**Hand-over note: wafer lift for a process chamber**

I visited a builder of semiconductor process chambers. They need a motorised linear actuator that hangs under the chamber and raises and lowers the shaft carrying the wafer support. They want 200 a year on call-off, for new tools and as spares, so any unit must fit any chamber. Uptime matters more than price: this is a premium product.

**Work**
- 750 N along the shaft, in either direction, including a 5.5 kg payload.
- At least 50 mm of stroke in 1.2 s or less, stopping at any height, repeatable within 0.05 mm.
- One lift a minute round the clock, five years between overhauls; greasing is allowed.
- It must hold its load when power fails. A broken sensor wire must stop it.

**Room**
- 450 mm along the travel, 200 by 230 mm across.
- 9 kg at most, since one technician holds it up while bolting.

**Chamber side (fixed), measured from the shaft's axis**
- Four M8 threads, 74 mm to each side and 35 mm above and below.
- Two M6 threads, 30 mm to each side and 123 mm below.
- Two 6 mm pins, 74 mm to each side and 15 mm above.
- The shaft is 20 mm with a 32 mm collar. It has a 16 mm spigot, a 5 mm key and an M8 thread in its end, and cannot turn while being fitted.
- The bellows stays on the chamber's side. Leave at least 95 mm open round the shaft in the mounting face, so that its foot can be inspected.

**Surroundings**
- Clean-room air, outside the vacuum, inside the tool's interlocked enclosure. Staff want to see the mechanism with the covers on.
- The tool supplies a 200 V three-phase servo output for a 220 W motor, and 24 V DC. Sensor signals leave through one five-pole M12 socket.

## Design

**What the shaft asks for**

I describe the lift lying down: x runs along the travel towards the chamber and heights count from the drive screw's axis. The load is 750 N, plus 11 N for the carriage's own weight. At 75 mm/s, 50 mm takes 0.67 s, which leaves half a second for starting and stopping. The power is only 750 N × 0.075 m/s = 56 W, so thrust, holding and stopping safely settle the design.

**Turning motor torque into 760 N**

A sliding screw would hold the load by itself. But a 12 × 3 thread at about 30% efficiency needs 761 × 0.003 / (2π × 0.3) = 1.2 N m, and a 220 W motor at 3,000 rpm gives 0.7. A ball screw at 90% does it. With a 10 mm lead it would need 1.4 N m, so I take 12 × 4 mm. It needs 0.54 N m for the load and about 0.08 for drag, 0.62 in all. Rated torque gives (0.7 − 0.08) × 2π × 0.9 / 0.004 = 876 N. The drive limits the motor to 1.15 N m, or 1,500 N, and to 1,125 rpm.

A ball screw runs back under load, here with 761 × 0.004 × 0.9 / 2π = 0.44 N m. The motor therefore has a spring-applied brake of 1.4 N m.

The motor sits in line, through a clamping disc coupling rated 2.5 N m. Beside the 126 mm frame, a 76 mm motor would make 202 mm, over the width limit. Under the frame it would fit, but a broken belt would part the brake from the load. In line, the length is 395 mm of the 450 allowed.

**Guiding a load that cannot lie on the screw**

The shaft has to pass over the screw's far bearing. That housing reaches 11 mm above the axis and the collar's radius is 16, so with 3 mm of air the shaft lies 30 mm above the screw. The moment is 750 × 0.030 = 22.5 N m.

Two round guide shafts would need a separate nut bracket, aligned to both. I choose a U-section rail, 72 mm wide and 180 long, with the screw inside it and the nut ground in the guide block. Its static moment rating is 250 N m. No stock axis has this width, so the set is made to order.

A preloaded pair of 10 × 26 × 8 angular-contact bearings takes thrust both ways at the motor end. The far bearing has 1 mm to float, so the screw can grow when warm. Rail and both housings stand in one milled seat. Its edges line up the rail and the end housing sideways; two dowels place the bearing housing. Shims, nominally 0.5 mm, bring the bores to the nut's measured height.

**Closing the frame round the drive**

The load runs 57 mm above the middle of the base plate, which makes 43 N m. A base simply cantilevered from the flange would bend at the end, where the rail stops 13 mm short. So I add a motor plate and two 17 mm tie rods, 115 mm above the base's middle. Even if they took the whole moment, each rod would carry 43 / 0.115 / 2 = 190 N. Two gussets stiffen the base from below.

The flange is 174 × 200 × 17 mm with a 108 mm opening. A hole and a slot take the chamber's pins; as these lie above the shaft's axis, the unit seats only one way round.

**Fitting a shaft that cannot turn**

The carriage has a 16 mm seat, a keyway and a through hole. The M8 bolt enters through the back wall and draws the collar home, so the shaft itself never has to turn.

**Running past the end**

There are 63 mm between the stops, of which 57 are used. Limit sensors trip 2 mm before each stop; I estimate that the drive halts within 0.8 mm.

If a limit is missed, a leg of the carriage meets a urethane buffer of 1.3 kN/mm on an acetal rod. The buffer should give less than 3 mm, so I size the stops for 4 kN. They stand 51 mm to one side, and 4 kN × 0.051 m makes 204 N m on the block. With the stop's height and the shaft's load, added in full as guide catalogues do, it is about 259, just over its 250, so the guide must be checked after such a hit. This stays open: before release, the drive's torque limit must come down or the guide set be ordered with a higher moment rating.

**Signals without a moving cable**

All three slotted sensors are fixed, and one flag on the carriage trips them. Their outputs give 24 V only while the beam is clear, so a broken wire reads as a blocked beam. At the two limits, that stops the drive. At home it would pass for the carriage's arrival, so the controller checks home against the encoder. Homing runs down until the beam is blocked, then up, and takes the height where it clears. The flag blocks it for 3 mm above the lower stop, or 3 + 2.75 = 5.75 mm with the sensor strip at the end of its slots. If it hasn't cleared after 10 mm, the wire is taken as broken and the drive stops. Once homed, the drive also stops whenever home reads blocked more than 1 mm above that height. The leads meet on a small board, and one lead goes on to the M12 socket. The 2,000-line encoder resolves 4 / 8,000 = 0.0005 mm.

**Making 200 a year**

The frame, carriage and housings are milled from 6061-T6, since their bores and seats need machining anyway. Internal corners have radii that a cutter can follow. Rods and stops are turned. Sensor carriers and flag are laser-cut and bent from 5052. The guards are 3 mm clear polycarbonate. Motor, coupling, guide set, bearings, seals, buffers and sensors are bought.

**Building and servicing it**

The bearing unit is built on the bench and locked onto the screw. This drive is lowered onto shims and dowels and screwed from below. The end housing, sensor strip, board and carriage follow, then gussets, flange with rods, motor plate, adapter and motor. The coupling's second clamp screw is reached in the housing's open bay. With the top guard off, a gun reaches the grease nipple; with the side guard off, the board's plugs pull out.

**Check against the brief**

- **Load, 750 N:** met by calculation; 876 N at rated torque against 761 needed.
- **Stroke and time:** met; 57 mm, with stops at any height, and 50 mm fits within 1.2 s.
- **Repeatability, 0.05 mm:** to be tested.
- **Five years at a lift a minute:** to be tested. This is 2.6 million cycles. If the guide set's 6 kN rating holds for the nut, (6,000 / 761)³ gives 490 million turns, or 17 million cycles. The bearing pair's life is still to be worked out.
- **Holding without power:** met by torque, three times over; the slip before the brake closes is to be tested.
- **Broken sensor wire:** met for the two limits by their wiring. For the home sensor it is open until the controller has its checks; these can tell a broken wire, since a sound beam clears within 5.75 mm and the drive stops at 10. A home wire that breaks while the carriage rests at home stops the next lift after 1 mm. Before release, the controller must be programmed with these checks and be tried with the home wire pulled, during homing too.
- **Size:** met; 395 × 174 × 208 mm over the screw heads, against 450 × 200 × 230.
- **Mass, 9 kg:** met. The parts add up to about 7.4 kg, over my own budget of 6.5.
- **Chamber face, shaft and 95 mm opening:** met in the brief's sizes; the opening is 108 mm. The keyway points to the side guard; whether the shaft's key does too must be asked of the builder. That any unit fits any chamber isn't shown: the tolerances from the pins to the carriage's seat must still be added up.
- **Supply and socket:** met for motor, brake and sensors; 24 V, 0 V and three signals fill the five poles. The encoder also needs 5 V from the servo drive, which is still to be agreed.
- **Clean-room air:** to be tested for particles.
- **Visibility:** met; both guards are clear and the near side is open.
- **Price:** not costed.

The weakest point is a missed limit at peak thrust. I estimate 2.4 kN in the screw, and the bearing pair takes 2.7. But 1.5 kN run onto an undamped spring already peaks at 3 kN, so the estimate counts on damping and must be tested. If the shaft's 750 N pushes the same way, an undamped buffer would see 2 × 2.25 = 4.5 kN, more than the 4 kN that I size the stops for. So a lower torque limit, or stronger bearings and stops, must be settled with the impact at full speed included; a lower limit also lengthens the halt at the sensors, which must then be recalculated. The near side is open, so the lift may run only inside the enclosure. The collar clears the end housing by just 3 mm. The made-to-order guide set ties spares to one supplier.

design.py (build123d, millimetres) builds the pieces and their assembly, and ends with product, the parts list, where each made piece names the folder of its shop programs. Its other words: bodies: what moves as one, the first standing still; joins: how the copies of a body hold; joints: a tree, each at 0 in the pose drawn; stops: copies that meet at the end of a range; couples: gears, screws, belts and cables; cables: drawn only; order: each copy with the way it comes from, and how far; show: about six seconds of the product at work; stands: false if it is held, hung or bolted down; mounted: what a wall, door or bench holds; part_of: the larger machine; in_place: wound, tied or threaded where it sits; carries: the load of its use; yearly: how many are made in a year; spec: the ratings, loads, sizes and flows of such a product; drives: what moves each axis; tools: tool points with their payload; unit: two parts of one bought reducer or screw. Part 1 of 2:

FILE: design.py
"""Ball-screw lift actuator for a wafer process chamber, lying on its side with the axis along x."""
import math

from build123d import *


# Lengths (x) count from the motor plate's outer face, heights (z) from the screw's axis.
AXIS_HEIGHT = 102  # screw axis above the flange's lower edge
LOAD_Z = 30  # axis of the chamber's lift shaft. Only this shaft, 20 with a collar of 32, passes the end housing: its bellows stands beyond the flange
EDGE = 0.5  # chamfer on outlines and lead-ins
FIT = 0.03  # a spigot is this much under its H7 seat
DRILL_POINT = 118

# Metric screws
PITCH = {3: 0.5, 4: 0.7, 5: 0.8, 6: 1, 8: 1.25, 10: 1, 16: 1.5}  # fine threads: M10 x 1 on the bearing nut, M16 x 1.5 on the sensor socket
CLEARANCE = {3: 3.4, 4: 4.5, 5: 5.5, 6: 6.6, 8: 9}
COUNTERBORE = {4: (8, 4.5), 5: (9.5, 5.5), 6: (11, 6.5)}  # diameter, depth
CAP_HEAD = {3: (5.5, 2.5), 4: (7, 3), 5: (8.5, 4), 6: (10, 5)}  # ISO 4762: diameter, key
BUTTON_HEAD = {4: (7.6, 2.2, 2.5), 5: (9.5, 2.75, 3)}  # ISO 7380: diameter, height, key
DOWEL_D, DOWEL_L, DOWEL_DEPTH, DOWEL_VENT = 4, 12, 6.2, 2.5  # ISO 2338 m6, tight in vented H7 holes of the base and the guide block
DOWEL_SLIP_D, DOWEL_SLOT_L = 4.02, 5.5  # what is set on a pair of dowels has one sliding hole and one slot
M5_WASHER = (5.3, 10, 1)  # ISO 7089: bore, outside, thickness

# Frame
FRAME_W, FRAME_TOP = 126, 98
PLATE_T, PLATE_R, PLATE_FOOT_R = 19, 10, 1
WINDOW_W, WINDOW_R, WINDOW_BOTTOM = 84, 6.5, -23.5
FLANGE_X, FLANGE_T, FLANGE_W = 258, 17, 174
FLANGE_TOP_R, FLANGE_FOOT_R, OPENING_D = 22, 12, 108
SLOT_TOP, SLOT_BOTTOM, SLOT_DEPTH = -40, -56, 6
CHAMBER_HOLES = [(y, LOAD_Z + z) for y in (-74, 74) for z in (-35, 35)]  # M8 clearance
FOOT_HOLES = [(-30, -93), (30, -93)]  # M6 clearance
# A hole and a slot for the chamber's two pins lie above the opening's axis, so the flange seats only the right way round
CHAMBER_DOWELS, CHAMBER_DOWEL_D, CHAMBER_DOWEL_DEPTH, CHAMBER_SLOT_L = [(y, LOAD_Z + 15) for y in (-74, 74)], 6, 9, 8
FLANGE_POCKET_AT, FLANGE_POCKET = (0, -73), (158, 26, 9, 13)  # in the outer face: length, width, radius, depth
SPAN = FLANGE_X - PLATE_T
BASE_TOP, BASE_BOTTOM, SEAT_Z, SEAT_PLAY = -22, -32, -23, 0.1
BASE_MID = (BASE_TOP + BASE_BOTTOM) / 2
BASE_END_SCREWS = [(y, BASE_MID) for y in (-57, -45, 45, 57)]
BASE_END_DOWELS = [(-20, BASE_MID), (20, BASE_MID)]
BASE_END_THREAD, BASE_VENT_L = 13, 22  # the dowels' vents end in the windows
BASE_WINDOWS, BASE_WINDOW_W, BASE_WINDOW_R = [(36, 134), (144, 240)], 48, 9  # under the drive
ROD_D, ROD_SEAT_D, ROD_SEAT_DEPTH, ROD_SPIGOT_L, ROD_THREAD = 17, 12, 3, 2.6, 15
RODS = [(-53, 88), (53, 88)]
GUSSET_T, GUSSET_GAP, GUSSET_R = 10, 4, 3.5
TONGUE_PLAY = 0.25  # a side: the dowels locate the flange, and the tongue is only screwed to the slot's floor
GUSSET_TIP, GUSSET_KNEE = (218, 4), (92, 21)  # distance from the flange, depth
GUSSET_Y = (FRAME_W - GUSSET_T) / 2
GUSSET_SCREW_X, GUSSET_SCREW_Z, GUSSET_THREAD = (105, 170, 230), -38.5, 6.6
TONGUE_Z, TONGUE_THREAD = (SLOT_TOP + SLOT_BOTTOM) / 2, 12
SOCKET_AT, SOCKET_M, SOCKET_THREAD = (52.5, -9), 16, 9  # the thread's core of 14.5 passes the plug on the socket's lead, 12.6 across corners
EARTH_AT, EARTH_LAND, EARTH_THREAD, WASHER_T = (52.5, 10), (9.5, 0.5), 10, 0.5  # M4 earth screw on a spot face that is left bare

# Guards. The near side is open, so the lift is run only inside the tool's interlocked enclosure.
GUARD_T, TOP_GUARD_W, GUARD_R, GUARD_SCREW_Y, GUARD_THREAD = 3, 118, 1, (-32, 32), 11
SIDE_GUARD_TOP, SIDE_GUARD_PLAY = 88, 0.5  # far side
SIDE_SCREW_X, SIDE_SCREW_Z, SIDE_THREAD = (80, 200), (20, 72), 9
GROOVE_W, GROOVE_DEPTH = 4, 3  # takes the side guard's end
GROOVE_Y = (FRAME_W + GUARD_T) / 2

# Guide: a U-section rail, its block and the ball screw are one matched set, made to order since no stock axis is 72 wide.
# The ball nut is ground in the block's steel body, so the moulded end caps only turn the balls round and wipe
SUPPORT_X, RAIL_GAP = 64, 1  # end of the bearing housing; play at each end of the rail
RAIL_X = SUPPORT_X + RAIL_GAP
RAIL_L, RAIL_W, RAIL_TOP, CHANNEL_W, CHANNEL_FLOOR = 180, 72, 4, 54, -17
RAIL_RELIEF_W, RAIL_RELIEF_DEPTH, RACE_Z, RACE_D = 40, 3.5, (-11, -1), 4
RAIL_SCREWS = [(RAIL_X + 15 + 50 * k, y) for k in range(4) for y in (-31, 31)]
BLOCK_L, BLOCK_CAP, BLOCK_TOP, CAP_TOP, TABLE_W, TABLE_T = 56, 17, 16, 10, 60, 11
BLOCK_W, BLOCK_BOTTOM, TABLE_GAP, TABLE_THREAD, RETURN_Y, RETURN_D = 52.8, -15, 36, 10, 19, 4.5
END_CAP_SCREWS, END_CAP_SINK, END_CAP_THREAD = [(-10, -6), (10, -6)], 6, 7
CAP_POCKET, GREASE_AT, GREASE_THREAD, GREASE_D = (11, 15, 10), (12, -RETURN_Y), 5, 2  # where the balls turn: width, height, depth; the M4 grease port, with room for a gun's coupler beside the carriage

# Carriage and stops
CARRIAGE_X, CARRIAGE_L, CARRIAGE_W, CARRIAGE_TOP = 151, 62, 76, 42
LEDGE_Z, LEDGE_EDGE, LEG_OUT, LEG_IN, LEG_BOTTOM = 28, 1, -58, -40, -15
CARRIAGE_NEAR = [(-18.5, -24), (18.5, -24)]
CARRIAGE_FAR = [(x, -y) for x, y in CARRIAGE_NEAR]
CARRIAGE_DOWELS, CARRIAGE_SINK = [(0, -24), (0, 24)], 7.5  # the far screws' counterbores are this deep
CARRIAGE_POCKET_AT, CARRIAGE_POCKET = (-11, 0), (32, 34, 6.5, 22)  # length, width, radius, depth
LEG_POCKET_AT, LEG_POCKET = (0, (LEG_OUT + LEG_IN) / 2), (44, 12, 5.5, 36)
# The lift shaft doesn't turn as it is fitted: its spigot is centred in a 16 H7 seat, a key 5 wide (DIN 6885) on its collar clocks it,
# and an M8 bolt, whose head passes the carriage's back wall and bears in the pocket, draws the collar onto the face
OUTPUT_D, OUTPUT_DEPTH, OUTPUT_ACCESS_D = 16, 8, 15
KEYWAY_W, KEYWAY_L, KEYWAY_DEPTH = 5, 19, 4
TRAVEL, OVERTRAVEL, LIMIT_LEAD = (-28, 35), 3, 2  # the stroke of 57 ends 3 before each stop, and a limit trips 2 before it
STOP_D, STOP_AT, STOP_THREAD = 18, (-51, -8), 16
# Each stop's nose is a urethane buffer of 1.3 kN/mm. Met at full speed and peak thrust it gives under 3 mm, and holds the screw's load to 2.4 kN
BUFFER_T, BUFFER_NOSE, BUFFER_STUD, BUFFER_THREAD = 8, 1, 8, 9.5  # its M5 stud, and the thread for it
LONG_STOP_L = CARRIAGE_X - CARRIAGE_L / 2 + TRAVEL[0] - PLATE_T - BUFFER_T
SHORT_STOP_L = FLANGE_X - (CARRIAGE_X + CARRIAGE_L / 2 + TRAVEL[1]) - BUFFER_T

# Ball screw 12 x 4, class C5
SCREW_D, LEAD, BALL_GROOVE_D, BALL_CIRCLE_D = 12, 4, 2.6, 12.4
NUT_BORE = SCREW_D + 0.1
JOURNAL_D, COUPLING_SEAT_D, TAIL_D = 10, 8, 6
SCREW_START_X, NUT_THREAD_X, HELIX_X = 19, (31, 41), (74, 238)
NECK_D, SCREW_FLATS, SCREW_FLATS_X, TAIL_SHOULDER_D = 9.5, 8, (240, 246), 8.4  # the flats hold the screw while the bearing nut is tightened

# Fixed end: a preloaded pair of angular-contact bearings 7000 (axial limit 2.7 kN), greased for life between two seals.
# The cover clamps their outer rings; a locknut clamps their inner rings between the two sleeves that the seals run on
FIXED_BEARING, TAIL_BEARING = (10, 26, 8), (6, 15, 5)  # bore, outside, width
HOUSING_X, HOUSING_TOP, HOUSING_R = -1, 21, 1
HOUSING_L = SUPPORT_X - HOUSING_X
BAY_X, BAY_W, BAY_R = (18, 40), 44, 6.5  # the open bay round the coupling
PILOT_D, PILOT_L, BEARING_SEAT_L = 36, 3, 18
HOUSING_SCREW_X, HOUSING_SCREW_Y, HOUSING_THREAD = (27, 54), (-29, 29), 13
HOUSING_SCREWS = [(x, y) for x in HOUSING_SCREW_X for y in HOUSING_SCREW_Y]
HOUSING_DOWELS = [(sum(HOUSING_SCREW_X) / 2, y) for y in HOUSING_SCREW_Y]
SHIM_L, SHIM_W, SHIM_T = 70, 11, 0.5  # under both housings; picked in steps of 0.01 to bring their bores to the measured height of the block's nut
FOOT_Z = SEAT_Z + SHIM_T
BEARING_X = SUPPORT_X - BEARING_SEAT_L
PAIR_L = 2 * FIXED_BEARING[2]
COVER_W, COVER_H, COVER_T, COVER_R = 46, 32, 8, 4
COVER_GAP = 0.7  # the cover stands clear of the housing, so its screws (crosswise, 1 N m) clamp the outer rings of any matched pair within ISO 492
COVER_X, COVER_SPIGOT = SUPPORT_X + COVER_GAP, BEARING_SEAT_L - PAIR_L + COVER_GAP
COVER_SCREWS, COVER_THREAD = [(y, z) for y in (-16.5, 16.5) for z in (-7.5, 7.5)], 10
SLEEVE_D, SLEEVE_L, SLEEVE_EDGE = 14, 7, 0.3
SLEEVE_X = (BEARING_X - SLEEVE_L, BEARING_X + PAIR_L)
SHOULDER_X = SLEEVE_X[1] + SLEEVE_L
SEAL_D, SEAL_T, SEAL_SEAT_L, SEAL_BACK_D = 20, 3, 4, 16
LOCKNUT_FLATS, LOCKNUT_T, LOCK_SCREW_L = 17, 8, 5

# Floating end
END_X, END_T, END_TOP, END_CROWN_W, END_FOOT_W = RAIL_X + RAIL_L + RAIL_GAP, 11, 11, 16, 34
END_SCREWS = [(END_X + END_T / 2, y) for y in HOUSING_SCREW_Y]
SHIM_X = (*HOUSING_SCREW_X, END_X + END_T / 2)
TAIL_X, TAIL_L, CLIP_D, CLIP_T = END_X + 1, 8, 4, 0.7  # E-clip DIN 6799
TAIL_FLOAT, TAIL_ABUTMENT_D = 1, 13  # room for the screw's length tolerance and for growth when warm
TAIL_PRESS = 0.005  # the tail journal is ground k5
TAIL_SEAT_L = TAIL_X - END_X + TAIL_BEARING[2] + TAIL_FLOAT

MOTOR_W, MOTOR_R, MOTOR_FLANGE_T, MOTOR_L = 76, 4, 9, 100
MOTOR_PILOT_D, MOTOR_PILOT_L, MOTOR_PCD, SHAFT_D, SHAFT_L = 70, 3, 90, 14, 30
MOTOR_SCREWS = [(y * MOTOR_PCD / 8**0.5, z * MOTOR_PCD / 8**0.5) for y in (-1, 1) for z in (-1, 1)]
SHIELD_L, TAIL_CAP_L = 32, 20
STATOR_D, STATOR_BORE, STATOR_X, STATOR_SLOTS = 68, 38, (-46, -22), 12
SLOT_MOUTH = 2  # each slot opens into the bore, between the teeth's tips
BRAKE_D, BRAKE_X, BRAKE_POST_R = 60, -55, 27
BRAKE_PLATE_T, BRAKE_DISC_T, ARMATURE_T, BRAKE_GAP = 2, 3, 3, 0.2  # the gap is the armature's stroke
BRAKE_POLE_X = BRAKE_X - BRAKE_PLATE_T - BRAKE_DISC_T - BRAKE_GAP - ARMATURE_T
MOTOR_BEARINGS = {"front": ((15, 35, 11), -13), "rear": ((10, 30, 9), TAIL_CAP_L - MOTOR_L)}  # 6202 and 6200
CAP_SCREW_R, CAP_SCREW_X = 34, -96
CAP_SCREWS = [(y * CAP_SCREW_R / 2**0.5, z * CAP_SCREW_R / 2**0.5) for y in (-1, 1) for z in (-1, 1)]
TERMINAL_ROWS = [(-76, 28, 39), (-71, 38, 41), (-60, 42, 45), (-48, 42, 48), (-34, 42, 48), (-27, 41, 47.5), (-23, 32, 46.5)]  # x, width, top
TERMINAL_SCREWS, TERMINAL_SCREW_Z, TERMINAL_NOTCH_W = [(-37, -15.5), (-37, 15.5)], 37, 6.5
TERMINAL_TAIL_SCREW, TERMINAL_TAIL_Z = (-72, 0), 39
LEAD_D, POWER_OUTLET_Z, ENCODER_OUTLET_X, OUTLET_BUSH = 6, 42, -93, (9, 2)  # the bush round the power lead: diameter, length
ADAPTER_T, ADAPTER_THREAD = 19, 13
ADAPTER_BORE, ADAPTER_RECESS = 32, 9
ADAPTER_SCREWS = [(y, z) for y in (-26, 26) for z in (-13, 13)]
MOTOR_X = HOUSING_X - ADAPTER_T
COUPLING_X, COUPLING_D, COUPLING_L, HUB_L, CLAMP_Y, CLAMP_Z = -2, 30, 32, 11, 11, 3.5
CLAMP_X = (HUB_L / 2, COUPLING_L - HUB_L / 2)

# Sensors, their sheet-metal carriers and the flag
SHEET_T, SHEET_R, CLINCH_D = 1.5, 2, 4.2  # thickness (also the bend radius), corner radius, hole for M3 clinch nuts
SENSOR_EARS, SENSOR_EAR_T, SENSOR_PITCH = 26, 3, 19
SENSOR_W, SENSOR_T, SENSOR_H, SENSOR_GAP, SENSOR_SLOT, SENSOR_BEAM = 13, 7, 15, 5, 9, 12  # the beam's height over the mounting face is last
FLAG_T, FLAG_TAB, FLAG_BODY = 2, (24, 38), (18, 25)  # tab: lower and upper edge; body: lower edge, far end
VANE_X, VANE_Z, VANE_REACH = (5, 21), -3, 11
FLAG_SCREWS, FLAG_THREAD = [(-18.5, 28), (18.5, 28)], 6.5
SHELF_AT, SHELF_SCREW_Y, SHELF_THREAD = 55, (-13, 13), 8  # the sensor plate's screws; its sizes count from them
SHELF_X, SHELF_Y, SHELF_TAB_X, SHELF_TAB_Y, SHELF_TAB_H = (-27, 9), (-25, 56), 15, 21, 16
SHELF_SCREWS = [(SHELF_AT, y) for y in SHELF_SCREW_Y]
SHELF_SLOT_L = 7.5  # under the screws' heads: they set the lower limit by 1.5 each way
LOWER_SENSOR = (SHELF_AT + SHELF_TAB_X, (CARRIAGE_W + FLAG_T) / 2, sum(FLAG_TAB) / 2)
FLAG_TIP = LOWER_SENSOR[0] + SENSOR_BEAM - (CARRIAGE_X + TRAVEL[0] + LIMIT_LEAD)
STRIP_X, STRIP_Y, STRIP_L, STRIP_H = 124, 57.5, 98, 34  # y: the face that the sensors sit on
STRIP_FOOT, STRIP_SLOTS, STRIP_SLOT_L = 18.5, [(26, -11.5), (62, -11.5)], 10
STRIP_SCREWS = [(STRIP_X + x, STRIP_Y + y) for x, y in STRIP_SLOTS]
HOME_X = CARRIAGE_X + VANE_X[0] + TRAVEL[0] + OVERTRAVEL  # home trips at the lower end of the stroke
UPPER_X = CARRIAGE_X + VANE_X[1] + TRAVEL[1] - LIMIT_LEAD
SENSOR_LEAD_D, HOST_LEAD_D = 2.5, 4
SMALL_TIE_AT, SMALL_TIE_PITCH, SMALL_TIE_HOLE, SMALL_TIE = (168, -10.5), 6, 3, (2.5, 1)  # keeps the upper limit's lead from the vane; width, thickness

# Junction board
BOARD_AT, BOARD_L, BOARD_W, BOARD_T, BOARD_R, SPACER_H = (78, 50.5), 68, 22, 1.6, 1, 5
BOARD_HOLES, BOARD_HOLE_D = [(-30, 0), (30, 0)], 3.2
HEADER_PITCH, HEADER_HOLE_D, PLUG_H = 2, 0.75, 8  # JST PH, top entry: all four plugs pull out upward, and are reached with the side guard off
HOST_HEADER, LOWER_HEADER, HOME_HEADER, UPPER_HEADER = (-20, 0), (3, -6), (21, 5), (21, -5)

# Plugs on the motor's leads, which lie coiled against the motor plate until the tool's harness is connected
POWER_PLUG, ENCODER_PLUG = (-43, 10, 89), (-16, 48, 56)
TIE_AT, TIE_REACH, TIE_HEAD_T, TIE_THREAD = (44, 67), 13, 2, 9  # the tie's screw, and from there to the middle of its loop
TIE_LOOP, TIE_W, TIE_T = (38, 9, 4), 5, 1.3  # length, width, radius

X, Y, Z = Vector(1, 0, 0), Vector(0, 1, 0), Vector(0, 0, 1)


# ---------------------------------------------------------------- features
def facing(normal, level, points):
    """Places on a face that looks along normal, at that coordinate; points give the other two, in x, y, z order."""
    k = [abs(v) for v in normal].index(1)
    return [Plane((*p[:k], level, *p[k:]), x_dir=Y if k == 0 else X, z_dir=normal).location for p in points]


def sink(*steps):
    """Cuts a round hole of (radius, depth) steps at each current location."""
    section = Face(Wire.make_polygon([(0, 0, 0), *((r, 0, -depth) for r, depth in steps), *([(0, 0, -steps[-1][1])] if steps[-1][0] else [])]))
    add(Solid.revolve(section, 360, Axis.Z), mode=Mode.SUBTRACT)


def point_length(d):
    return d / 2 / math.tan(math.radians(DRILL_POINT / 2))


def core_hole(m, thread):
    """Tap drill, and its depth at full diameter."""
    return round(m - PITCH[m], 1), thread + 2 * PITCH[m]


def tapped(m, thread):
    d, depth = core_hole(m, thread)
    sink((m / 2, 0), (m / 2, thread), (d / 2, thread), (d / 2, depth), (0, depth + point_length(d)))


def dowel_pilot(d, depth):
    """Drill before the reamer, and its depth at full diameter."""
    return round(d - 0.2, 1), depth + 1


def dowel_hole(d=DOWEL_D, depth=DOWEL_DEPTH):
    pilot, deep = dowel_pilot(d, depth)
    sink((d / 2, 0), (d / 2, depth), (pilot / 2, depth), (pilot / 2, deep), (0, deep + point_length(pilot)))


def hole_and_slot(normal, level, points, d=DOWEL_SLIP_D, length=DOWEL_SLOT_L, depth=DOWEL_DEPTH):
    """Seats for two dowels that stand in a row along y: the first locates, the second only clocks."""
    hole, slot = facing(normal, level, points)
    with Locations(hole):
        dowel_hole(d, depth)
    with BuildSketch(Plane(slot.position, x_dir=Y, z_dir=normal)) as sketch:
        SlotOverall(length, d)
    extrude(sketch.sketch, -depth, mode=Mode.SUBTRACT)


def drilled(d, depth):
    sink((d / 2, 0), (d / 2, depth))


def counterbored(m, through, depth=None):
    d, depth = COUNTERBORE[m][0], depth or COUNTERBORE[m][1]
    sink((d / 2, 0), (d / 2, depth), (CLEARANCE[m] / 2, depth), (CLEARANCE[m] / 2, through))


def seat(d, depth):
    """A bore with a lead-in."""
    sink((d / 2 + EDGE, 0), (d / 2, EDGE), (d / 2, depth))


def outline(corners):
    """A face from (u, v) or (u, v, radius) corners."""
    with BuildSketch() as sketch:
        with BuildLine():
            Polyline(*(c[:2] for c in corners), close=True)
        make_face()
        for u, v, radius in (c for c in corners if len(c) > 2):
            fillet(sketch.vertices().sort_by_distance((u, v, 0))[0], radius)
    face = sketch.sketch.face()
    return face if face.normal_at().Z > 0 else -face


def rectangle(u0, u1, v0, v1, radius=None):
    return [(u, v, radius) if radius else (u, v) for u, v in ((u0, v0), (u1, v0), (u1, v1), (u0, v1))]


def centred(at, length, width, radius=None):
    return rectangle(at[0] - length / 2, at[0] + length / 2, at[1] - width / 2, at[1] + width / 2, radius)


def along_x(corners, x0, x1, mode=Mode.ADD):
    """Extrudes a (y, z) outline from x0 to x1."""
    extrude(Plane.YZ.offset(x0) * outline(corners), x1 - x0, dir=X, mode=mode)


def along_y(corners, y0, y1, mode=Mode.ADD):
    """Extrudes an (x, z) outline from y0 to y1."""
    extrude(Plane.XZ.offset(-y0) * outline(corners), y1 - y0, dir=Y, mode=mode)


def along_z(corners, z0, z1, mode=Mode.ADD):
    """Extrudes an (x, y) outline from z0 to z1."""
    extrude(Plane.XY.offset(z0) * outline(corners), z1 - z0, dir=Z, mode=mode)


def turned(profile, axis=Axis.X, mode=Mode.ADD):
    """Revolves a closed profile of (place along the axis, diameter)."""
    flat = outline([(s, d / 2, *rest) for s, d, *rest in profile])
    revolve(flat if axis == Axis.X else Plane.ZX * flat, axis, mode=mode)


def ring(x0, x1, outer, inner=0, axis=Axis.X, mode=Mode.ADD):
    turned([(x0, inner), (x1, inner), (x1, outer), (x0, outer)], axis, mode)


def break_rims(part, axis):
    """Chamfers the outlines of the two end faces along an axis."""
    ends = part.faces().sort_by(axis)
    chamfer([edge for face in (ends[0], ends[-1]) for edge in face.outer_wire().edges()], EDGE)


def shifted(points, du):
    return [(u - du, *rest) for u, *rest in points]


# ---------------------------------------------------------------- frame
FLANGE_OUTLINE = [(-FLANGE_W / 2, -AXIS_HEIGHT, FLANGE_FOOT_R), (FLANGE_W / 2, -AXIS_HEIGHT, FLANGE_FOOT_R),
                  (FLANGE_W / 2, FRAME_TOP, FLANGE_TOP_R), (-FLANGE_W / 2, FRAME_TOP, FLANGE_TOP_R)]
TONGUE_SCREWS = [(-GUSSET_Y, TONGUE_Z), (GUSSET_Y, TONGUE_Z)]
GROOVE_ENDS = (BASE_BOTTOM - 1, SIDE_GUARD_TOP + 1)


def make_flange():
    """Origin: inner face, on the screw's axis."""
    with BuildPart() as flange:
        along_x(FLANGE_OUTLINE, 0, FLANGE_T)
        break_rims(flange, Axis.X)
        with Locations(facing(-X, 0, [(0, LOAD_Z)]), facing(X, FLANGE_T, [(0, LOAD_Z)])):
            seat(OPENING_D, FLANGE_T)
        along_x(rectangle(-FLANGE_W, FLANGE_W, SLOT_BOTTOM, SLOT_TOP), 0, SLOT_DEPTH, Mode.SUBTRACT)
        with BuildSketch(Plane.YZ):
            with Locations((GROOVE_Y, sum(GROOVE_ENDS) / 2)):
                SlotCenterToCenter(GROOVE_ENDS[1] - GROOVE_ENDS[0], GROOVE_W, rotation=90)
        extrude(amount=GROOVE_DEPTH, mode=Mode.SUBTRACT)
        along_x(centred(FLANGE_POCKET_AT, *FLANGE_POCKET[:3]), FLANGE_T - FLANGE_POCKET[3], FLANGE_T, Mode.SUBTRACT)
        with Locations(facing(-X, 0, RODS)):
            seat(ROD_SEAT_D, ROD_SEAT_DEPTH)
        with Locations(facing(X, FLANGE_T, RODS)):
            counterbored(6, FLANGE_T)
        with Locations(facing(X, FLANGE_T, [*BASE_END_SCREWS, *TONGUE_SCREWS, STOP_AT])):
            counterbored(5, FLANGE_T)
        for points, d in ((CHAMBER_HOLES, CLEARANCE[8]), (FOOT_HOLES, CLEARANCE[6])):
            with Locations(facing(X, FLANGE_T, points)):
                drilled(d, FLANGE_T)
        hole_and_slot(X, FLANGE_T, CHAMBER_DOWELS, CHAMBER_DOWEL_D, CHAMBER_SLOT_L, CHAMBER_DOWEL_DEPTH)
        hole_and_slot(-X, 0, BASE_END_DOWELS)
        with Locations(facing(Z, FRAME_TOP, [(FLANGE_T / 2, y) for y in GUARD_SCREW_Y])):
            tapped(5, GUARD_THREAD)
    return flange.part


PLATE_OUTLINE = [(-FRAME_W / 2, BASE_BOTTOM, PLATE_FOOT_R), (FRAME_W / 2, BASE_BOTTOM, PLATE_FOOT_R),
                 (FRAME_W / 2, FRAME_TOP, PLATE_R), (-FRAME_W / 2, FRAME_TOP, PLATE_R)]


def make_motor_plate():
    """Origin: outer face, on the screw's axis. The bearing housing reaches through its arched window."""
    with BuildPart() as plate:
        along_x(PLATE_OUTLINE, 0, PLATE_T)
        with BuildSketch(Plane.YZ) as window:
            with Locations((0, LOAD_Z)):
                Circle(WINDOW_W / 2)
                Rectangle(WINDOW_W, LOAD_Z - WINDOW_BOTTOM, align=(Align.CENTER, Align.MAX))
            fillet(window.vertices().group_by(Axis.Y)[0], WINDOW_R)
        extrude(amount=PLATE_T, mode=Mode.SUBTRACT)
        ends = plate.faces().sort_by(Axis.X)
        chamfer(ends[0].edges() + ends[-1].edges(), EDGE)
        with Locations(facing(X, PLATE_T, RODS)):
            seat(ROD_SEAT_D, ROD_SEAT_DEPTH)
        with Locations(facing(-X, 0, RODS)):
            counterbored(6, PLATE_T)
        with Locations(facing(-X, 0, [STOP_AT])):
            counterbored(5, PLATE_T)
        for points, d in ((BASE_END_SCREWS, CLEARANCE[5]), ([SOCKET_AT], SOCKET_M)):
            with Locations(facing(-X, 0, points)):
                drilled(d, PLATE_T)
        hole_and_slot(X, PLATE_T, BASE_END_DOWELS)
        with Locations(facing(Z, FRAME_TOP, [(PLATE_T / 2, y) for y in GUARD_SCREW_Y])):
            tapped(5, GUARD_THREAD)
        with Locations(facing(Y, FRAME_W / 2, [(PLATE_T / 2, z) for z in SIDE_SCREW_Z])):
            tapped(4, SIDE_THREAD)
        with Locations(facing(-X, 0, [TIE_AT])):
            tapped(4, TIE_THREAD)
        with Locations(facing(-X, 0, [EARTH_AT])):
            drilled(*EARTH_LAND)
            tapped(4, EARTH_THREAD)
    return plate.part


BASE_OUTLINE = rectangle(0, SPAN, -FRAME_W / 2, FRAME_W / 2)
BASE_WINDOW_OUTLINES = [rectangle(x0 - PLATE_T, x1 - PLATE_T, -BASE_WINDOW_W / 2, BASE_WINDOW_W / 2, BASE_WINDOW_R) for x0, x1 in BASE_WINDOWS]
GUSSET_SCREWS = [(x, y) for x in GUSSET_SCREW_X for y in (-GUSSET_Y, GUSSET_Y)]
BOARD_SCREWS = [(BOARD_AT[0] + x, BOARD_AT[1] + y) for x, y in BOARD_HOLES]


def make_base_plate():
    """Origin: the motor end, on the screw's axis. One seat lines up the rail and both housings."""
    thickness = BASE_TOP - BASE_BOTTOM
    with BuildPart() as base:
        along_z(BASE_OUTLINE, BASE_BOTTOM, BASE_TOP)
        break_rims(base, Axis.Z)
        along_x(centred((0, BASE_TOP), RAIL_W + SEAT_PLAY, 2 * (BASE_TOP - SEAT_Z)), 0, SPAN, Mode.SUBTRACT)
        for window in BASE_WINDOW_OUTLINES:
            along_z(window, BASE_BOTTOM, BASE_TOP, Mode.SUBTRACT)
        for points, d in ((RAIL_SCREWS + HOUSING_SCREWS + END_SCREWS, CLEARANCE[5]), (HOUSING_DOWELS, DOWEL_VENT), (STRIP_SCREWS, 4), (BOARD_SCREWS, 3)):
            with Locations(facing(Z, BASE_TOP, shifted(points, PLATE_T))):
                drilled(d, thickness)
        with Locations(facing(-Z, BASE_BOTTOM, shifted(GUSSET_SCREWS, PLATE_T))):
            tapped(4, GUSSET_THREAD)
        with Locations(facing(-X, 0, BASE_END_SCREWS), facing(X, SPAN, BASE_END_SCREWS)):
            tapped(5, BASE_END_THREAD)
        with Locations(facing(Z, SEAT_Z, shifted(HOUSING_DOWELS, PLATE_T))):
            dowel_hole()
        with Locations(facing(-X, 0, BASE_END_DOWELS), facing(X, SPAN, BASE_END_DOWELS)):
            sink((DOWEL_D / 2, 0), (DOWEL_D / 2, DOWEL_DEPTH), (0, DOWEL_DEPTH + point_length(DOWEL_D)))
            drilled(DOWEL_VENT, BASE_VENT_L)
        with Locations(facing(Y, FRAME_W / 2, [(x - PLATE_T, BASE_MID) for x in SIDE_SCREW_X])):
            tapped(4, SIDE_THREAD)
    return base.part


TONGUE_TOP, TONGUE_BOTTOM = SLOT_TOP - TONGUE_PLAY - BASE_BOTTOM, SLOT_BOTTOM + TONGUE_PLAY - BASE_BOTTOM
GUSSET_OUTLINE = [(-GUSSET_TIP[0], 0), (-GUSSET_TIP[0], -GUSSET_TIP[1]), (-GUSSET_KNEE[0], -GUSSET_KNEE[1]), (-GUSSET_GAP, TONGUE_BOTTOM), (SLOT_DEPTH, TONGUE_BOTTOM, 1),
                  (SLOT_DEPTH, TONGUE_TOP, 1), (-GUSSET_GAP, TONGUE_TOP, GUSSET_R), (-GUSSET_GAP, 0)]


def make_gusset():
    """Origin: the upper edge, in the plane of the flange's inner face. Its tongue bottoms in the flange's slot."""
    with BuildPart() as gusset:
        along_y(GUSSET_OUTLINE, -GUSSET_T / 2, GUSSET_T / 2)
        break_rims(gusset, Axis.Y)
        with Locations(facing(-Z, TONGUE_BOTTOM, [(x - FLANGE_X, 0) for x in GUSSET_SCREW_X])):
            counterbored(4, -TONGUE_BOTTOM, GUSSET_SCREW_Z - BASE_BOTTOM - TONGUE_BOTTOM)
        with Locations(facing(X, SLOT_DEPTH, [(0, TONGUE_Z - BASE_BOTTOM)])):
            tapped(5, TONGUE_THREAD)
    return gusset.part


# One end of a tie rod, as (distance from its tip, diameter)
ROD_END = [(0, ROD_SEAT_D - FIT - 2 * EDGE), (EDGE, ROD_SEAT_D - FIT), (ROD_SPIGOT_L, ROD_SEAT_D - FIT), (ROD_SPIGOT_L, ROD_D - 2 * EDGE), (ROD_SPIGOT_L + EDGE, ROD_D)]
ROD_L = SPAN + 2 * ROD_SPIGOT_L


def make_tie_rod():
    with BuildPart() as rod:
        turned([(0, 0), *ROD_END, *((ROD_L - s, d) for s, d in reversed(ROD_END)), (ROD_L, 0)])
        with Locations(facing(-X, 0, [(0, 0)]), facing(X, ROD_L, [(0, 0)])):
            tapped(6, ROD_THREAD)
    return rod.part


def bumper(length):
    """Origin: the end that is screwed to its plate."""
    with BuildPart() as stop:
        turned([(0, 0), (0, STOP_D - 2 * EDGE), (EDGE, STOP_D), (length - EDGE, STOP_D), (length, STOP_D - 2 * EDGE), (length, 0)])
        with Locations(facing(-X, 0, [(0, 0)])):
            tapped(5, STOP_THREAD)
        with Locations(facing(X, length, [(0, 0)])):
            tapped(5, BUFFER_THREAD)
    return stop.part


def make_long_stop():
    return bumper(LONG_STOP_L)


def make_short_stop():
    return bumper(SHORT_STOP_L)


TOP_GUARD_OUTLINE = rectangle(0, FLANGE_X + FLANGE_T, -TOP_GUARD_W / 2, TOP_GUARD_W / 2, GUARD_R)
TOP_GUARD_SCREWS = [(x, y) for x in (PLATE_T / 2, FLANGE_X + FLANGE_T / 2) for y in GUARD_SCREW_Y]
SIDE_GUARD_OUTLINE = rectangle(0, FLANGE_X + GROOVE_DEPTH - SIDE_GUARD_PLAY, BASE_BOTTOM, SIDE_GUARD_TOP, GUARD_R)
SIDE_GUARD_SCREWS = [*((PLATE_T / 2, z) for z in SIDE_SCREW_Z), *((x, BASE_MID) for x in SIDE_SCREW_X)]


def make_top_guard():
    with BuildPart() as guard:
        along_z(TOP_GUARD_OUTLINE, 0, GUARD_T)
        with Locations(facing(Z, GUARD_T, TOP_GUARD_SCREWS)):
            drilled(CLEARANCE[5], GUARD_T)
    return guard.part


def make_side_guard():
    with BuildPart() as guard:
        along_y(SIDE_GUARD_OUTLINE, 0, GUARD_T)
        with Locations(facing(Y, GUARD_T, SIDE_GUARD_SCREWS)):
            drilled(CLEARANCE[4], GUARD_T)
    return guard.part


# ---------------------------------------------------------------- the screw's supports
HOUSING_OUTLINE = rectangle(0, HOUSING_L, -RAIL_W / 2, RAIL_W / 2, HOUSING_R)
BAY = tuple(x - HOUSING_X for x in BAY_X)
BAY_OUTLINE = rectangle(*BAY, -BAY_W / 2, BAY_W / 2, BAY_R)


def make_bearing_housing():
    """Origin: the motor face, on the screw's axis."""
    with BuildPart() as housing:
        along_z(HOUSING_OUTLINE, FOOT_Z, HOUSING_TOP)
        break_rims(housing, Axis.Z)
        along_y(rectangle(*BAY, RAIL_TOP, HOUSING_TOP), -RAIL_W, RAIL_W, Mode.SUBTRACT)
        along_z(BAY_OUTLINE, FOOT_Z, RAIL_TOP, Mode.SUBTRACT)
        with Locations(facing(-X, 0, [(0, 0)])):
            seat(PILOT_D, BAY[0] + BAY_R)
        with Locations(facing(X, HOUSING_L, [(0, 0)])):
            seat(FIXED_BEARING[1], BEARING_SEAT_L)
            drilled(SEAL_BACK_D, HOUSING_L - BAY[1])
        with Locations(facing(X, HOUSING_L - BEARING_SEAT_L, [(0, 0)])):
            seat(SEAL_D, SEAL_SEAT_L)
        with Locations(facing(-X, 0, ADAPTER_SCREWS)):
            tapped(5, ADAPTER_THREAD)
        with Locations(facing(X, HOUSING_L, COVER_SCREWS)):
            tapped(4, COVER_THREAD)
        with Locations(facing(-Z, FOOT_Z, shifted(HOUSING_SCREWS, HOUSING_X))):
            tapped(5, HOUSING_THREAD)
        hole_and_slot(-Z, FOOT_Z, shifted(HOUSING_DOWELS, HOUSING_X))
        with Locations(facing(Z, HOUSING_TOP, shifted(SHELF_SCREWS, HOUSING_X))):
            tapped(4, SHELF_THREAD)
    return housing.part


COVER_OUTLINE = centred((0, 0), COVER_W, COVER_H, COVER_R)
COVER_SPIGOT_D = FIXED_BEARING[1] - FIT


def make_bearing_cover():
    """Origin: the face toward the housing. Its spigot clamps the outer rings and holds a seal."""
    with BuildPart() as cover:
        along_x(COVER_OUTLINE, 0, COVER_T)
        break_rims(cover, Axis.X)
        turned([(0, 0), (0, COVER_SPIGOT_D), (EDGE - COVER_SPIGOT, COVER_SPIGOT_D), (-COVER_SPIGOT, COVER_SPIGOT_D - 2 * EDGE), (-COVER_SPIGOT, 0)])
        with Locations(facing(-X, -COVER_SPIGOT, [(0, 0)])):
            seat(SEAL_D, SEAL_SEAT_L)
            drilled(SEAL_BACK_D, COVER_SPIGOT + COVER_T)
        with Locations(facing(X, COVER_T, COVER_SCREWS)):
            counterbored(4, COVER_T)
    return cover.part


def make_sleeve():
    with BuildPart() as sleeve:
        ring(0, SLEEVE_L, SLEEVE_D, JOURNAL_D)
        chamfer(sleeve.edges().filter_by(GeomType.CIRCLE), SLEEVE_EDGE)
    return sleeve.part


SHIM_OUTLINE = centred((0, 0), SHIM_W, SHIM_L, SHEET_R)
SHIM_HOLES = [(0, y) for y in HOUSING_SCREW_Y]


def make_shim():
    with BuildPart() as shim:
        along_z(SHIM_OUTLINE, 0, SHIM_T)
        with Locations(facing(Z, SHIM_T, SHIM_HOLES)):
            drilled(CLEARANCE[5], SHIM_T)
    return shim.part


END_OUTLINE = [(-RAIL_W / 2, FOOT_Z), (RAIL_W / 2, FOOT_Z), (RAIL_W / 2, RAIL_TOP, 1), (END_FOOT_W / 2, RAIL_TOP, 8), (END_CROWN_W / 2, END_TOP, 8),
               (-END_CROWN_W / 2, END_TOP, 8), (-END_FOOT_W / 2, RAIL_TOP, 8), (-RAIL_W / 2, RAIL_TOP, 1)]


def make_end_housing():
    """Origin: the face toward the rail. The tail bearing floats in its bore."""
    with BuildPart() as housing:
        along_x(END_OUTLINE, 0, END_T)
        break_rims(housing, Axis.X)
        with Locations(facing(-X, 0, [(0, 0)])):
            seat(TAIL_BEARING[1], TAIL_SEAT_L)
            drilled(TAIL_ABUTMENT_D, END_T)
        with Locations(facing(-Z, FOOT_Z, shifted(END_SCREWS, END_X))):
            tapped(5, HOUSING_THREAD)
    return housing.part


ADAPTER_OUTLINE = centred((0, 0), MOTOR_W, MOTOR_W, MOTOR_R)


def make_motor_adapter():
    """Origin: the face on the bearing housing."""
    with BuildPart() as adapter:
        along_x(ADAPTER_OUTLINE, -ADAPTER_T, 0)
        break_rims(adapter, Axis.X)
        turned([(0, 0), (0, PILOT_D - FIT), (PILOT_L - EDGE, PILOT_D - FIT), (PILOT_L, PILOT_D - FIT - 2 * EDGE), (PILOT_L, 0)])
        with Locations(facing(-X, -ADAPTER_T, [(0, 0)])):
            seat(MOTOR_PILOT_D, ADAPTER_RECESS)
            drilled(ADAPTER_BORE, ADAPTER_T + PILOT_L)
        with Locations(facing(-X, -ADAPTER_T, ADAPTER_SCREWS)):
            drilled(CLEARANCE[5], ADAPTER_T)
        with Locations(facing(-X, -ADAPTER_T, MOTOR_SCREWS)):
            tapped(5, ADAPTER_THREAD)
    return adapter.part


# ---------------------------------------------------------------- carriage
CARRIAGE_SECTION = [(LEG_OUT, LEG_BOTTOM), (LEG_IN, LEG_BOTTOM), (LEG_IN, BLOCK_TOP), (CARRIAGE_W / 2, BLOCK_TOP),
                    (CARRIAGE_W / 2, CARRIAGE_TOP), (-CARRIAGE_W / 2, CARRIAGE_TOP), (-CARRIAGE_W / 2, LEDGE_Z), (LEG_OUT + LEDGE_EDGE, LEDGE_Z), (LEG_OUT, LEDGE_Z - LEDGE_EDGE)]
BACK_WALL_T = CARRIAGE_L / 2 + CARRIAGE_POCKET_AT[0] - CARRIAGE_POCKET[0] / 2
FRONT_WALL_T = CARRIAGE_L - BACK_WALL_T - CARRIAGE_POCKET[0]


def make_carriage():
    """Origin: mid-length, on the screw's axis. Its leg runs between the two stops."""
    with BuildPart() as carriage:
        along_x(CARRIAGE_SECTION, -CARRIAGE_L / 2, CARRIAGE_L / 2)
        along_z(centred(CARRIAGE_POCKET_AT, *CARRIAGE_POCKET[:3]), BLOCK_TOP, BLOCK_TOP + CARRIAGE_POCKET[3], Mode.SUBTRACT)
        along_z(centred(LEG_POCKET_AT, *LEG_POCKET[:3]), LEG_BOTTOM, LEG_BOTTOM + LEG_POCKET[3], Mode.SUBTRACT)
        with Locations(facing(Z, CARRIAGE_TOP, CARRIAGE_NEAR)):
            drilled(CLEARANCE[6], CARRIAGE_TOP - BLOCK_TOP)
        with Locations(facing(Z, CARRIAGE_TOP, CARRIAGE_FAR)):
            counterbored(6, CARRIAGE_TOP - BLOCK_TOP, CARRIAGE_SINK)
        hole_and_slot(-Z, BLOCK_TOP, CARRIAGE_DOWELS)
        with Locations(facing(X, CARRIAGE_L / 2, [(0, LOAD_Z)])):
            seat(OUTPUT_D, OUTPUT_DEPTH)
            drilled(CLEARANCE[8], FRONT_WALL_T)
        with BuildSketch(Plane.YZ.offset(CARRIAGE_L / 2)):
            with Locations((KEYWAY_L / 2, LOAD_Z)):
                SlotOverall(KEYWAY_L, KEYWAY_W)
        extrude(amount=-KEYWAY_DEPTH, mode=Mode.SUBTRACT)
        with Locations(facing(-X, -CARRIAGE_L / 2, [(0, LOAD_Z)])):
            drilled(OUTPUT_ACCESS_D, BACK_WALL_T)
        with Locations(facing(Y, CARRIAGE_W / 2, FLAG_SCREWS)):
            tapped(3, FLAG_THREAD)
    return carriage.part


# ---------------------------------------------------------------- sheet metal
FLAG_OUTLINE = [(FLAG_TIP, FLAG_TAB[1], 1), (FLAG_TIP, FLAG_TAB[0], 1), (-FLAG_BODY[1], FLAG_TAB[0], 1), (-FLAG_BODY[1], FLAG_BODY[0], 1), (VANE_X[0], FLAG_BODY[0], 1),
                (VANE_X[0], VANE_Z + 1.5 * FLAG_T), (VANE_X[1], VANE_Z + 1.5 * FLAG_T), (VANE_X[1], FLAG_BODY[0], 1), (FLAG_BODY[1], FLAG_BODY[0], 1), (FLAG_BODY[1], FLAG_TAB[1], 1)]


def make_flag():
    """Origin: the face on the carriage, at mid-length and axis height. The tab trips the lower limit, the vane the others."""
    low, high = VANE_Z - FLAG_T / 2, VANE_Z + FLAG_T / 2
    with BuildPart() as flag:
        along_y(FLAG_OUTLINE, 0, FLAG_T)
        along_x([(0, high + 2 * FLAG_T), (0, low, 2 * FLAG_T), (VANE_REACH, low), (VANE_REACH, high), (FLAG_T, high, FLAG_T), (FLAG_T, high + 2 * FLAG_T)], *VANE_X)
        with Locations(facing(Y, FLAG_T, FLAG_SCREWS)):
            drilled(CLEARANCE[3], FLAG_T)
    return flag.part


def sensor_holes(at):
    return [at - SENSOR_PITCH / 2, at + SENSOR_PITCH / 2]


SHELF_BEND_X = SHELF_TAB_X - 2 * SHEET_T
SHELF_OUTLINE = [(SHELF_X[0], SHELF_Y[1], SHEET_R), (SHELF_X[0], SHELF_Y[0], SHEET_R), (SHELF_X[1], SHELF_Y[0], SHEET_R), (SHELF_X[1], SHELF_TAB_Y, 1),
                 (SHELF_BEND_X, SHELF_TAB_Y), (SHELF_BEND_X, SHELF_Y[1])]


def make_sensor_plate():
    """Origin: the underside, between the screws. It holds the lower limit on its upturned tab."""
    top, back = SHELF_TAB_H, SHELF_TAB_X - SHEET_T
    with BuildPart() as plate:
        along_z(SHELF_OUTLINE, 0, SHEET_T)
        along_y([(SHELF_BEND_X - 1, 0), (SHELF_TAB_X, 0, 2 * SHEET_T), (SHELF_TAB_X, top), (back, top), (back, SHEET_T, SHEET_T), (SHELF_BEND_X - 1, SHEET_T)], SHELF_TAB_Y, SHELF_Y[1])
        fillet(plate.edges().filter_by(Axis.X).group_by(Axis.Z)[-1], SHEET_R)
        with BuildSketch():
            with Locations(shifted(SHELF_SCREWS, SHELF_AT)):
                SlotOverall(SHELF_SLOT_L, CLEARANCE[4])
        extrude(amount=SHEET_T, mode=Mode.SUBTRACT)
        with Locations(facing(X, SHELF_TAB_X, [(y, LOWER_SENSOR[2] - HOUSING_TOP) for y in sensor_holes(LOWER_SENSOR[1])])):
            drilled(CLINCH_D, SHEET_T)
    return plate.part


STRIP_SENSOR_HOLES = [(x, z) for x in (HOME_X, UPPER_X) for z in sensor_holes(VANE_Z)]
STRIP_TIE_HOLES = [(SMALL_TIE_AT[0], SMALL_TIE_AT[1] + way * SMALL_TIE_PITCH / 2) for way in (-1, 1)]


def make_sensor_strip():
    """Origin: the motor end, under the upright's face. Its slots set the upper limit; home moves with it, and is taught to the controller."""
    with BuildPart() as strip:
        along_x([(-STRIP_FOOT, 0), (SHEET_T, 0, 2 * SHEET_T), (SHEET_T, STRIP_H), (0, STRIP_H), (0, SHEET_T, SHEET_T), (-STRIP_FOOT, SHEET_T)], 0, STRIP_L)
        fillet(strip.edges().filter_by(Axis.Y).group_by(Axis.Z)[-1] + strip.edges().filter_by(Axis.Z).group_by(Axis.Y)[0], SHEET_R)
        with BuildSketch():
            with Locations(STRIP_SLOTS):
                SlotOverall(STRIP_SLOT_L, CLEARANCE[4])
        extrude(amount=SHEET_T, mode=Mode.SUBTRACT)
        for points, d in ((STRIP_SENSOR_HOLES, CLINCH_D), (STRIP_TIE_HOLES, SMALL_TIE_HOLE)):
            with Locations(facing(Y, SHEET_T, [(x - STRIP_X, z - BASE_TOP) for x, z in points])):
                drilled(d, SHEET_T)
    return strip.part


def header_pins(at, poles, across):
    """Pin centres of a header, in a row along y if across, else along x."""
    steps = [(k - (poles - 1) / 2) * HEADER_PITCH for k in range(poles)]
    return [(at[0], at[1] + s) if across else (at[0] + s, at[1]) for s in steps]


HEADER_PINS = header_pins(HOST_HEADER, 5, True) + header_pins(LOWER_HEADER, 3, False) + header_pins(HOME_HEADER, 3, True) + header_pins(UPPER_HEADER, 3, True)


def make_junction_board():
    with BuildPart() as board:
        along_z(centred((0, 0), BOARD_L, BOARD_W, BOARD_R), 0, BOARD_T)
        with Locations(facing(Z, BOARD_T, BOARD_HOLES)):
            drilled(BOARD_HOLE_D, BOARD_T)
        with Locations(facing(Z, BOARD_T, HEADER_PINS)):
            drilled(HEADER_HOLE_D, BOARD_T)
    return board.part


# ---------------------------------------------------------------- bought: guide and ball screw
def make_guide_rail():
    """Origin: the motor end, on the screw's axis."""
    with BuildPart() as rail:
        with BuildSketch(Plane.YZ) as section:
            add(outline(rectangle(-RAIL_W / 2, RAIL_W / 2, SEAT_Z, RAIL_TOP)))
            chamfer(section.vertices(), EDGE)
            add(outline(rectangle(-CHANNEL_W / 2, CHANNEL_W / 2, CHANNEL_FLOOR, HOUSING_TOP, 1)), mode=Mode.SUBTRACT)
            add(outline(rectangle(-RAIL_RELIEF_W / 2, RAIL_RELIEF_W / 2, CHANNEL_FLOOR - RAIL_RELIEF_DEPTH, 0, 2)), mode=Mode.SUBTRACT)
            with Locations([(y, z) for y in (-CHANNEL_W / 2, CHANNEL_W / 2) for z in RACE_Z]):
                Circle(RACE_D / 2, mode=Mode.SUBTRACT)
        extrude(amount=RAIL_L)
        with Locations(facing(-Z, SEAT_Z, shifted(RAIL_SCREWS, RAIL_X))):
            drilled(5, 9)
    return rail.part


BLOCK_SECTION = [(BLOCK_W / 2, BLOCK_BOTTOM, 1), (BLOCK_W / 2, BLOCK_TOP - TABLE_T), (TABLE_W / 2, BLOCK_TOP - TABLE_T), (TABLE_W / 2, BLOCK_TOP), (TABLE_GAP / 2, BLOCK_TOP), (TABLE_GAP / 2, CAP_TOP)]


def make_guide_block():
    """Origin: mid-length, on the screw's axis. Its bore is the ball nut, and the carriage sits on its two lands."""
    with BuildPart() as block:
        along_x(BLOCK_SECTION + [(-y, *rest) for y, *rest in reversed(BLOCK_SECTION)], -BLOCK_L / 2, BLOCK_L / 2)
        with Locations([(0, y, z) for y in (-CHANNEL_W / 2, CHANNEL_W / 2) for z in RACE_Z]):
            Cylinder(RACE_D / 2 - 0.02, BLOCK_L, rotation=(0, 90, 0))
        ring(-BLOCK_L / 2, BLOCK_L / 2, NUT_BORE, mode=Mode.SUBTRACT)
        with Locations(facing(X, BLOCK_L / 2, [(y, z) for y in (-RETURN_Y, RETURN_Y) for z in RACE_Z])):
            drilled(RETURN_D, BLOCK_L)
        with Locations(facing(-X, -BLOCK_L / 2, END_CAP_SCREWS), facing(X, BLOCK_L / 2, END_CAP_SCREWS)):
            drilled(3, END_CAP_THREAD)
        with Locations(facing(Z, BLOCK_TOP, CARRIAGE_NEAR + CARRIAGE_FAR)):
            drilled(6, TABLE_THREAD)
        with Locations(facing(Z, BLOCK_TOP, CARRIAGE_DOWELS)):
            drilled(DOWEL_D, DOWEL_L / 2)
        for (x, y), way in zip(CARRIAGE_DOWELS, (-1, 1)):
            with Locations(facing(way * Y, way * TABLE_W / 2, [(x, BLOCK_TOP - DOWEL_L / 2)])):
                drilled(DOWEL_VENT, TABLE_W / 2 - abs(y))
    return block.part

def make_guide_cap():
    """Origin: the face on the block. Grease goes from its port to the ball returns on both sides, and to the screw."""
    width, height, depth = CAP_POCKET
    with BuildPart() as cap:
        along_x(rectangle(-BLOCK_W / 2, BLOCK_W / 2, BLOCK_BOTTOM, CAP_TOP, 1), 0, BLOCK_CAP)
        chamfer(cap.faces().sort_by(Axis.X)[-1].edges(), EDGE)
        ring(0, BLOCK_CAP, NUT_BORE, mode=Mode.SUBTRACT)
        for y in (-RETURN_Y, RETURN_Y):
            along_x(centred((y, sum(RACE_Z) / 2), width, height, RACE_D / 2), 0, depth, Mode.SUBTRACT)
        with Locations(facing(Z, CAP_TOP, [GREASE_AT])):
            drilled(4, GREASE_THREAD)
            drilled(GREASE_D, CAP_TOP - RACE_Z[1] + GREASE_D)
        with Locations(facing(-X, 0, [(GREASE_AT[1], RACE_Z[1])])):
            drilled(GREASE_D, GREASE_AT[0])
        with Locations(facing(Y, RETURN_Y, [(depth / 2, RACE_Z[1])])):
            drilled(GREASE_D, 2 * RETURN_Y)
        with Locations(facing(X, BLOCK_CAP, END_CAP_SCREWS)):
            drilled(6, END_CAP_SINK)
            drilled(CLEARANCE[3], BLOCK_CAP)
    return cap.part


def make_grease_nipple():
    """Origin: its seat."""
    with BuildPart() as nipple:
        extrude(hexagon(6), 3)
        turned([(-4, 0), (-4, 4), (3, 4), (3, 3), (4.5, 3), (5.5, 4.5), (7, 3), (7, 0)], Axis.Z)
        ring(-4, 7, 1.5, axis=Axis.Z, mode=Mode.SUBTRACT)
    return nipple.part


def make_set_screw(m, length):
    """Origin: the middle of its top face."""
    with BuildPart() as screw:
        turned([*shank(m, length), (0, 0)], Axis.Z)
        key_socket(0, m / 2, 0.4 * m)
    return screw.part


def make_ball_screw():
    """Origin: the shoulder on the inner sleeve. Right-hand ball track."""
    start, (nut0, nut1), (first, last), tail = SCREW_START_X, NUT_THREAD_X, HELIX_X, TAIL_X
    groove, (flats0, flats1) = tail + TAIL_BEARING[2], SCREW_FLATS_X
    profile = [(start, 0), (start, COUPLING_SEAT_D - 1), (start + EDGE, COUPLING_SEAT_D), (nut0, COUPLING_SEAT_D), (nut0, JOURNAL_D - 1), (nut0 + EDGE, JOURNAL_D),
               (nut1, JOURNAL_D), (nut1, JOURNAL_D - 0.01), (SHOULDER_X, JOURNAL_D - 0.01), (SHOULDER_X, SCREW_D), (last, SCREW_D), (last + 1.5, NECK_D),
               (flats1, NECK_D), (flats1, TAIL_SHOULDER_D), (tail, TAIL_SHOULDER_D), (tail, TAIL_D + TAIL_PRESS),
               (groove, TAIL_D + TAIL_PRESS), (groove, CLIP_D), (groove + CLIP_T + 0.05, CLIP_D), (groove + CLIP_T + 0.05, TAIL_D), (tail + TAIL_L - EDGE, TAIL_D), (tail + TAIL_L, TAIL_D - 1), (tail + TAIL_L, 0)]
    with BuildPart() as track:
        with BuildLine() as path:
            Helix(LEAD, LEAD, BALL_CIRCLE_D / 2)
        with BuildSketch(Plane.XZ):
            with Locations((BALL_CIRCLE_D / 2, 0)):
                Circle(BALL_GROOVE_D / 2)
        sweep(path=path.line, is_frenet=True)
    with BuildPart() as screw:
        turned(shifted(profile, SHOULDER_X))
        for way in (-1, 1):
            along_x(rectangle(way * SCREW_FLATS / 2, way * SCREW_D, -SCREW_D, SCREW_D), flats0 - SHOULDER_X, flats1 - SHOULDER_X, Mode.SUBTRACT)
        for x in range(first, last - 1, LEAD):
            add(Pos(x - SHOULDER_X, 0, 0) * Rot(0, 90, 0) * track.part, mode=Mode.SUBTRACT)
    return screw.part


def make_bearing_nut():
    """Precision locknut, its face ground square to the thread. Origin: that face. Its locking screw stands in the upper corner."""
    corners = LOCKNUT_FLATS * 2 / 3**0.5
    with BuildPart() as nut:
        with BuildSketch(Plane.YZ):
            RegularPolygon(corners / 2, 6, rotation=90)
        extrude(amount=-LOCKNUT_T)
        turned([(0, JOURNAL_D), (0, SLEEVE_D), (-1, SLEEVE_D), (-1.5, corners), (1 - LOCKNUT_T, corners), (-LOCKNUT_T, LOCKNUT_FLATS - 1), (-LOCKNUT_T, JOURNAL_D)], mode=Mode.INTERSECT)
        with Locations(facing(Z, corners / 2, [(-LOCKNUT_T / 2, 0)])):
            drilled(3, corners / 2)
    return nut.part


def make_seal():
    """Origin: its back. The lip points at the bearings, and is drawn 0.1 into its sleeve."""
    with BuildPart() as seal:
        turned([(0, SLEEVE_D + 1.4), (0, SEAL_D - 0.6), (0.3, SEAL_D), (SEAL_T, SEAL_D), (SEAL_T, SEAL_D - 2), (1, SEAL_D - 2), (1, SLEEVE_D + 2.4),
                (SEAL_T, SLEEVE_D + 1), (SEAL_T - 0.4, SLEEVE_D - 0.2)], Axis.Z)
    return seal.part


def make_buffer():
    """Origin: the face on its stop."""
    with BuildPart() as buffer:
        turned([*shank(5, BUFFER_STUD), (0, STOP_D), (BUFFER_T - BUFFER_NOSE, STOP_D), (BUFFER_T, STOP_D - 2 * BUFFER_NOSE), (BUFFER_T, 0)], Axis.Z)
    return buffer.part


def race(bore, outside):
    """Diameter at which a bearing is parted into its two rings."""
    return bore + 0.32 * (outside - bore)


def make_inner_ring(bore, outside, width):
    with BuildPart() as inner:
        ring(0, width, race(bore, outside), bore, Axis.Z)
    return inner.part


def make_outer_ring(bore, outside, width):
    with BuildPart() as outer:
        ring(0, width, outside, race(bore, outside) + 0.5, Axis.Z)
        chamfer(outer.edges().filter_by(GeomType.CIRCLE).group_by(SortBy.RADIUS)[-1], 0.3)
    return outer.part


def make_coupling():
    """Origin: the motor end. Two slit clamping hubs, joined by disc packs and a spacer."""
    far = COUPLING_L - HUB_L
    with BuildPart() as coupling:
        ring(0, HUB_L, COUPLING_D, SHAFT_D)
        ring(far, COUPLING_L, COUPLING_D, COUPLING_SEAT_D)
        chamfer(coupling.edges().filter_by(GeomType.CIRCLE), EDGE)
        for x in (0, far):
            along_x(rectangle(0, COUPLING_D, -0.5, 0.5), x, x + HUB_L, Mode.SUBTRACT)
        ring(HUB_L + 2, far - 2, COUPLING_D, SHAFT_D + 2)
        for x in (HUB_L, far - 2):
            along_x(rectangle(-COUPLING_D / 2 + 2, -SHAFT_D / 2 - 1, -3, 3), x, x + 2)
            ring(x + 0.7, x + 1.3, COUPLING_D - 1, SHAFT_D + 2)
        with Locations(facing(Z, COUPLING_D / 2, [(x, CLAMP_Y) for x in CLAMP_X])):
            sink((3, 0), (3, COUPLING_D / 2 - CLAMP_Z), (1.6, COUPLING_D / 2 - CLAMP_Z), (1.6, COUPLING_D / 2), (1.5, COUPLING_D / 2), (1.5, COUPLING_D))
    return coupling.part


# ---------------------------------------------------------------- bought: the servo motor, all parts about the centre of its mounting face
FRAME_END = TAIL_CAP_L - MOTOR_L


def make_motor_shield():
    (_, outside, _), x = MOTOR_BEARINGS["front"]
    with BuildPart() as shield:
        along_x(ADAPTER_OUTLINE, -MOTOR_FLANGE_T, 0)
        break_rims(shield, Axis.X)
        turned([(-SHIELD_L, 0), (-SHIELD_L, MOTOR_W - 1), (EDGE - SHIELD_L, MOTOR_W), (-18, MOTOR_W), (-MOTOR_FLANGE_T, MOTOR_W - 2), (0, MOTOR_PILOT_D - FIT),
                (MOTOR_PILOT_L - EDGE, MOTOR_PILOT_D - FIT), (MOTOR_PILOT_L, MOTOR_PILOT_D - 1), (MOTOR_PILOT_L, 0)])
        with Locations(facing(-X, -SHIELD_L, [(0, 0)])):
            drilled(STATOR_D, SHIELD_L + x)
            drilled(outside, SHIELD_L - 2)
            drilled(SHAFT_D + 10, SHIELD_L + MOTOR_PILOT_L)
        with Locations(facing(X, 0, MOTOR_SCREWS)):
            drilled(CLEARANCE[5], MOTOR_FLANGE_T)
        with Locations(facing(Z, MOTOR_W / 2, [(-SHIELD_L, 0)])):
            drilled(10, 6)
    return shield.part
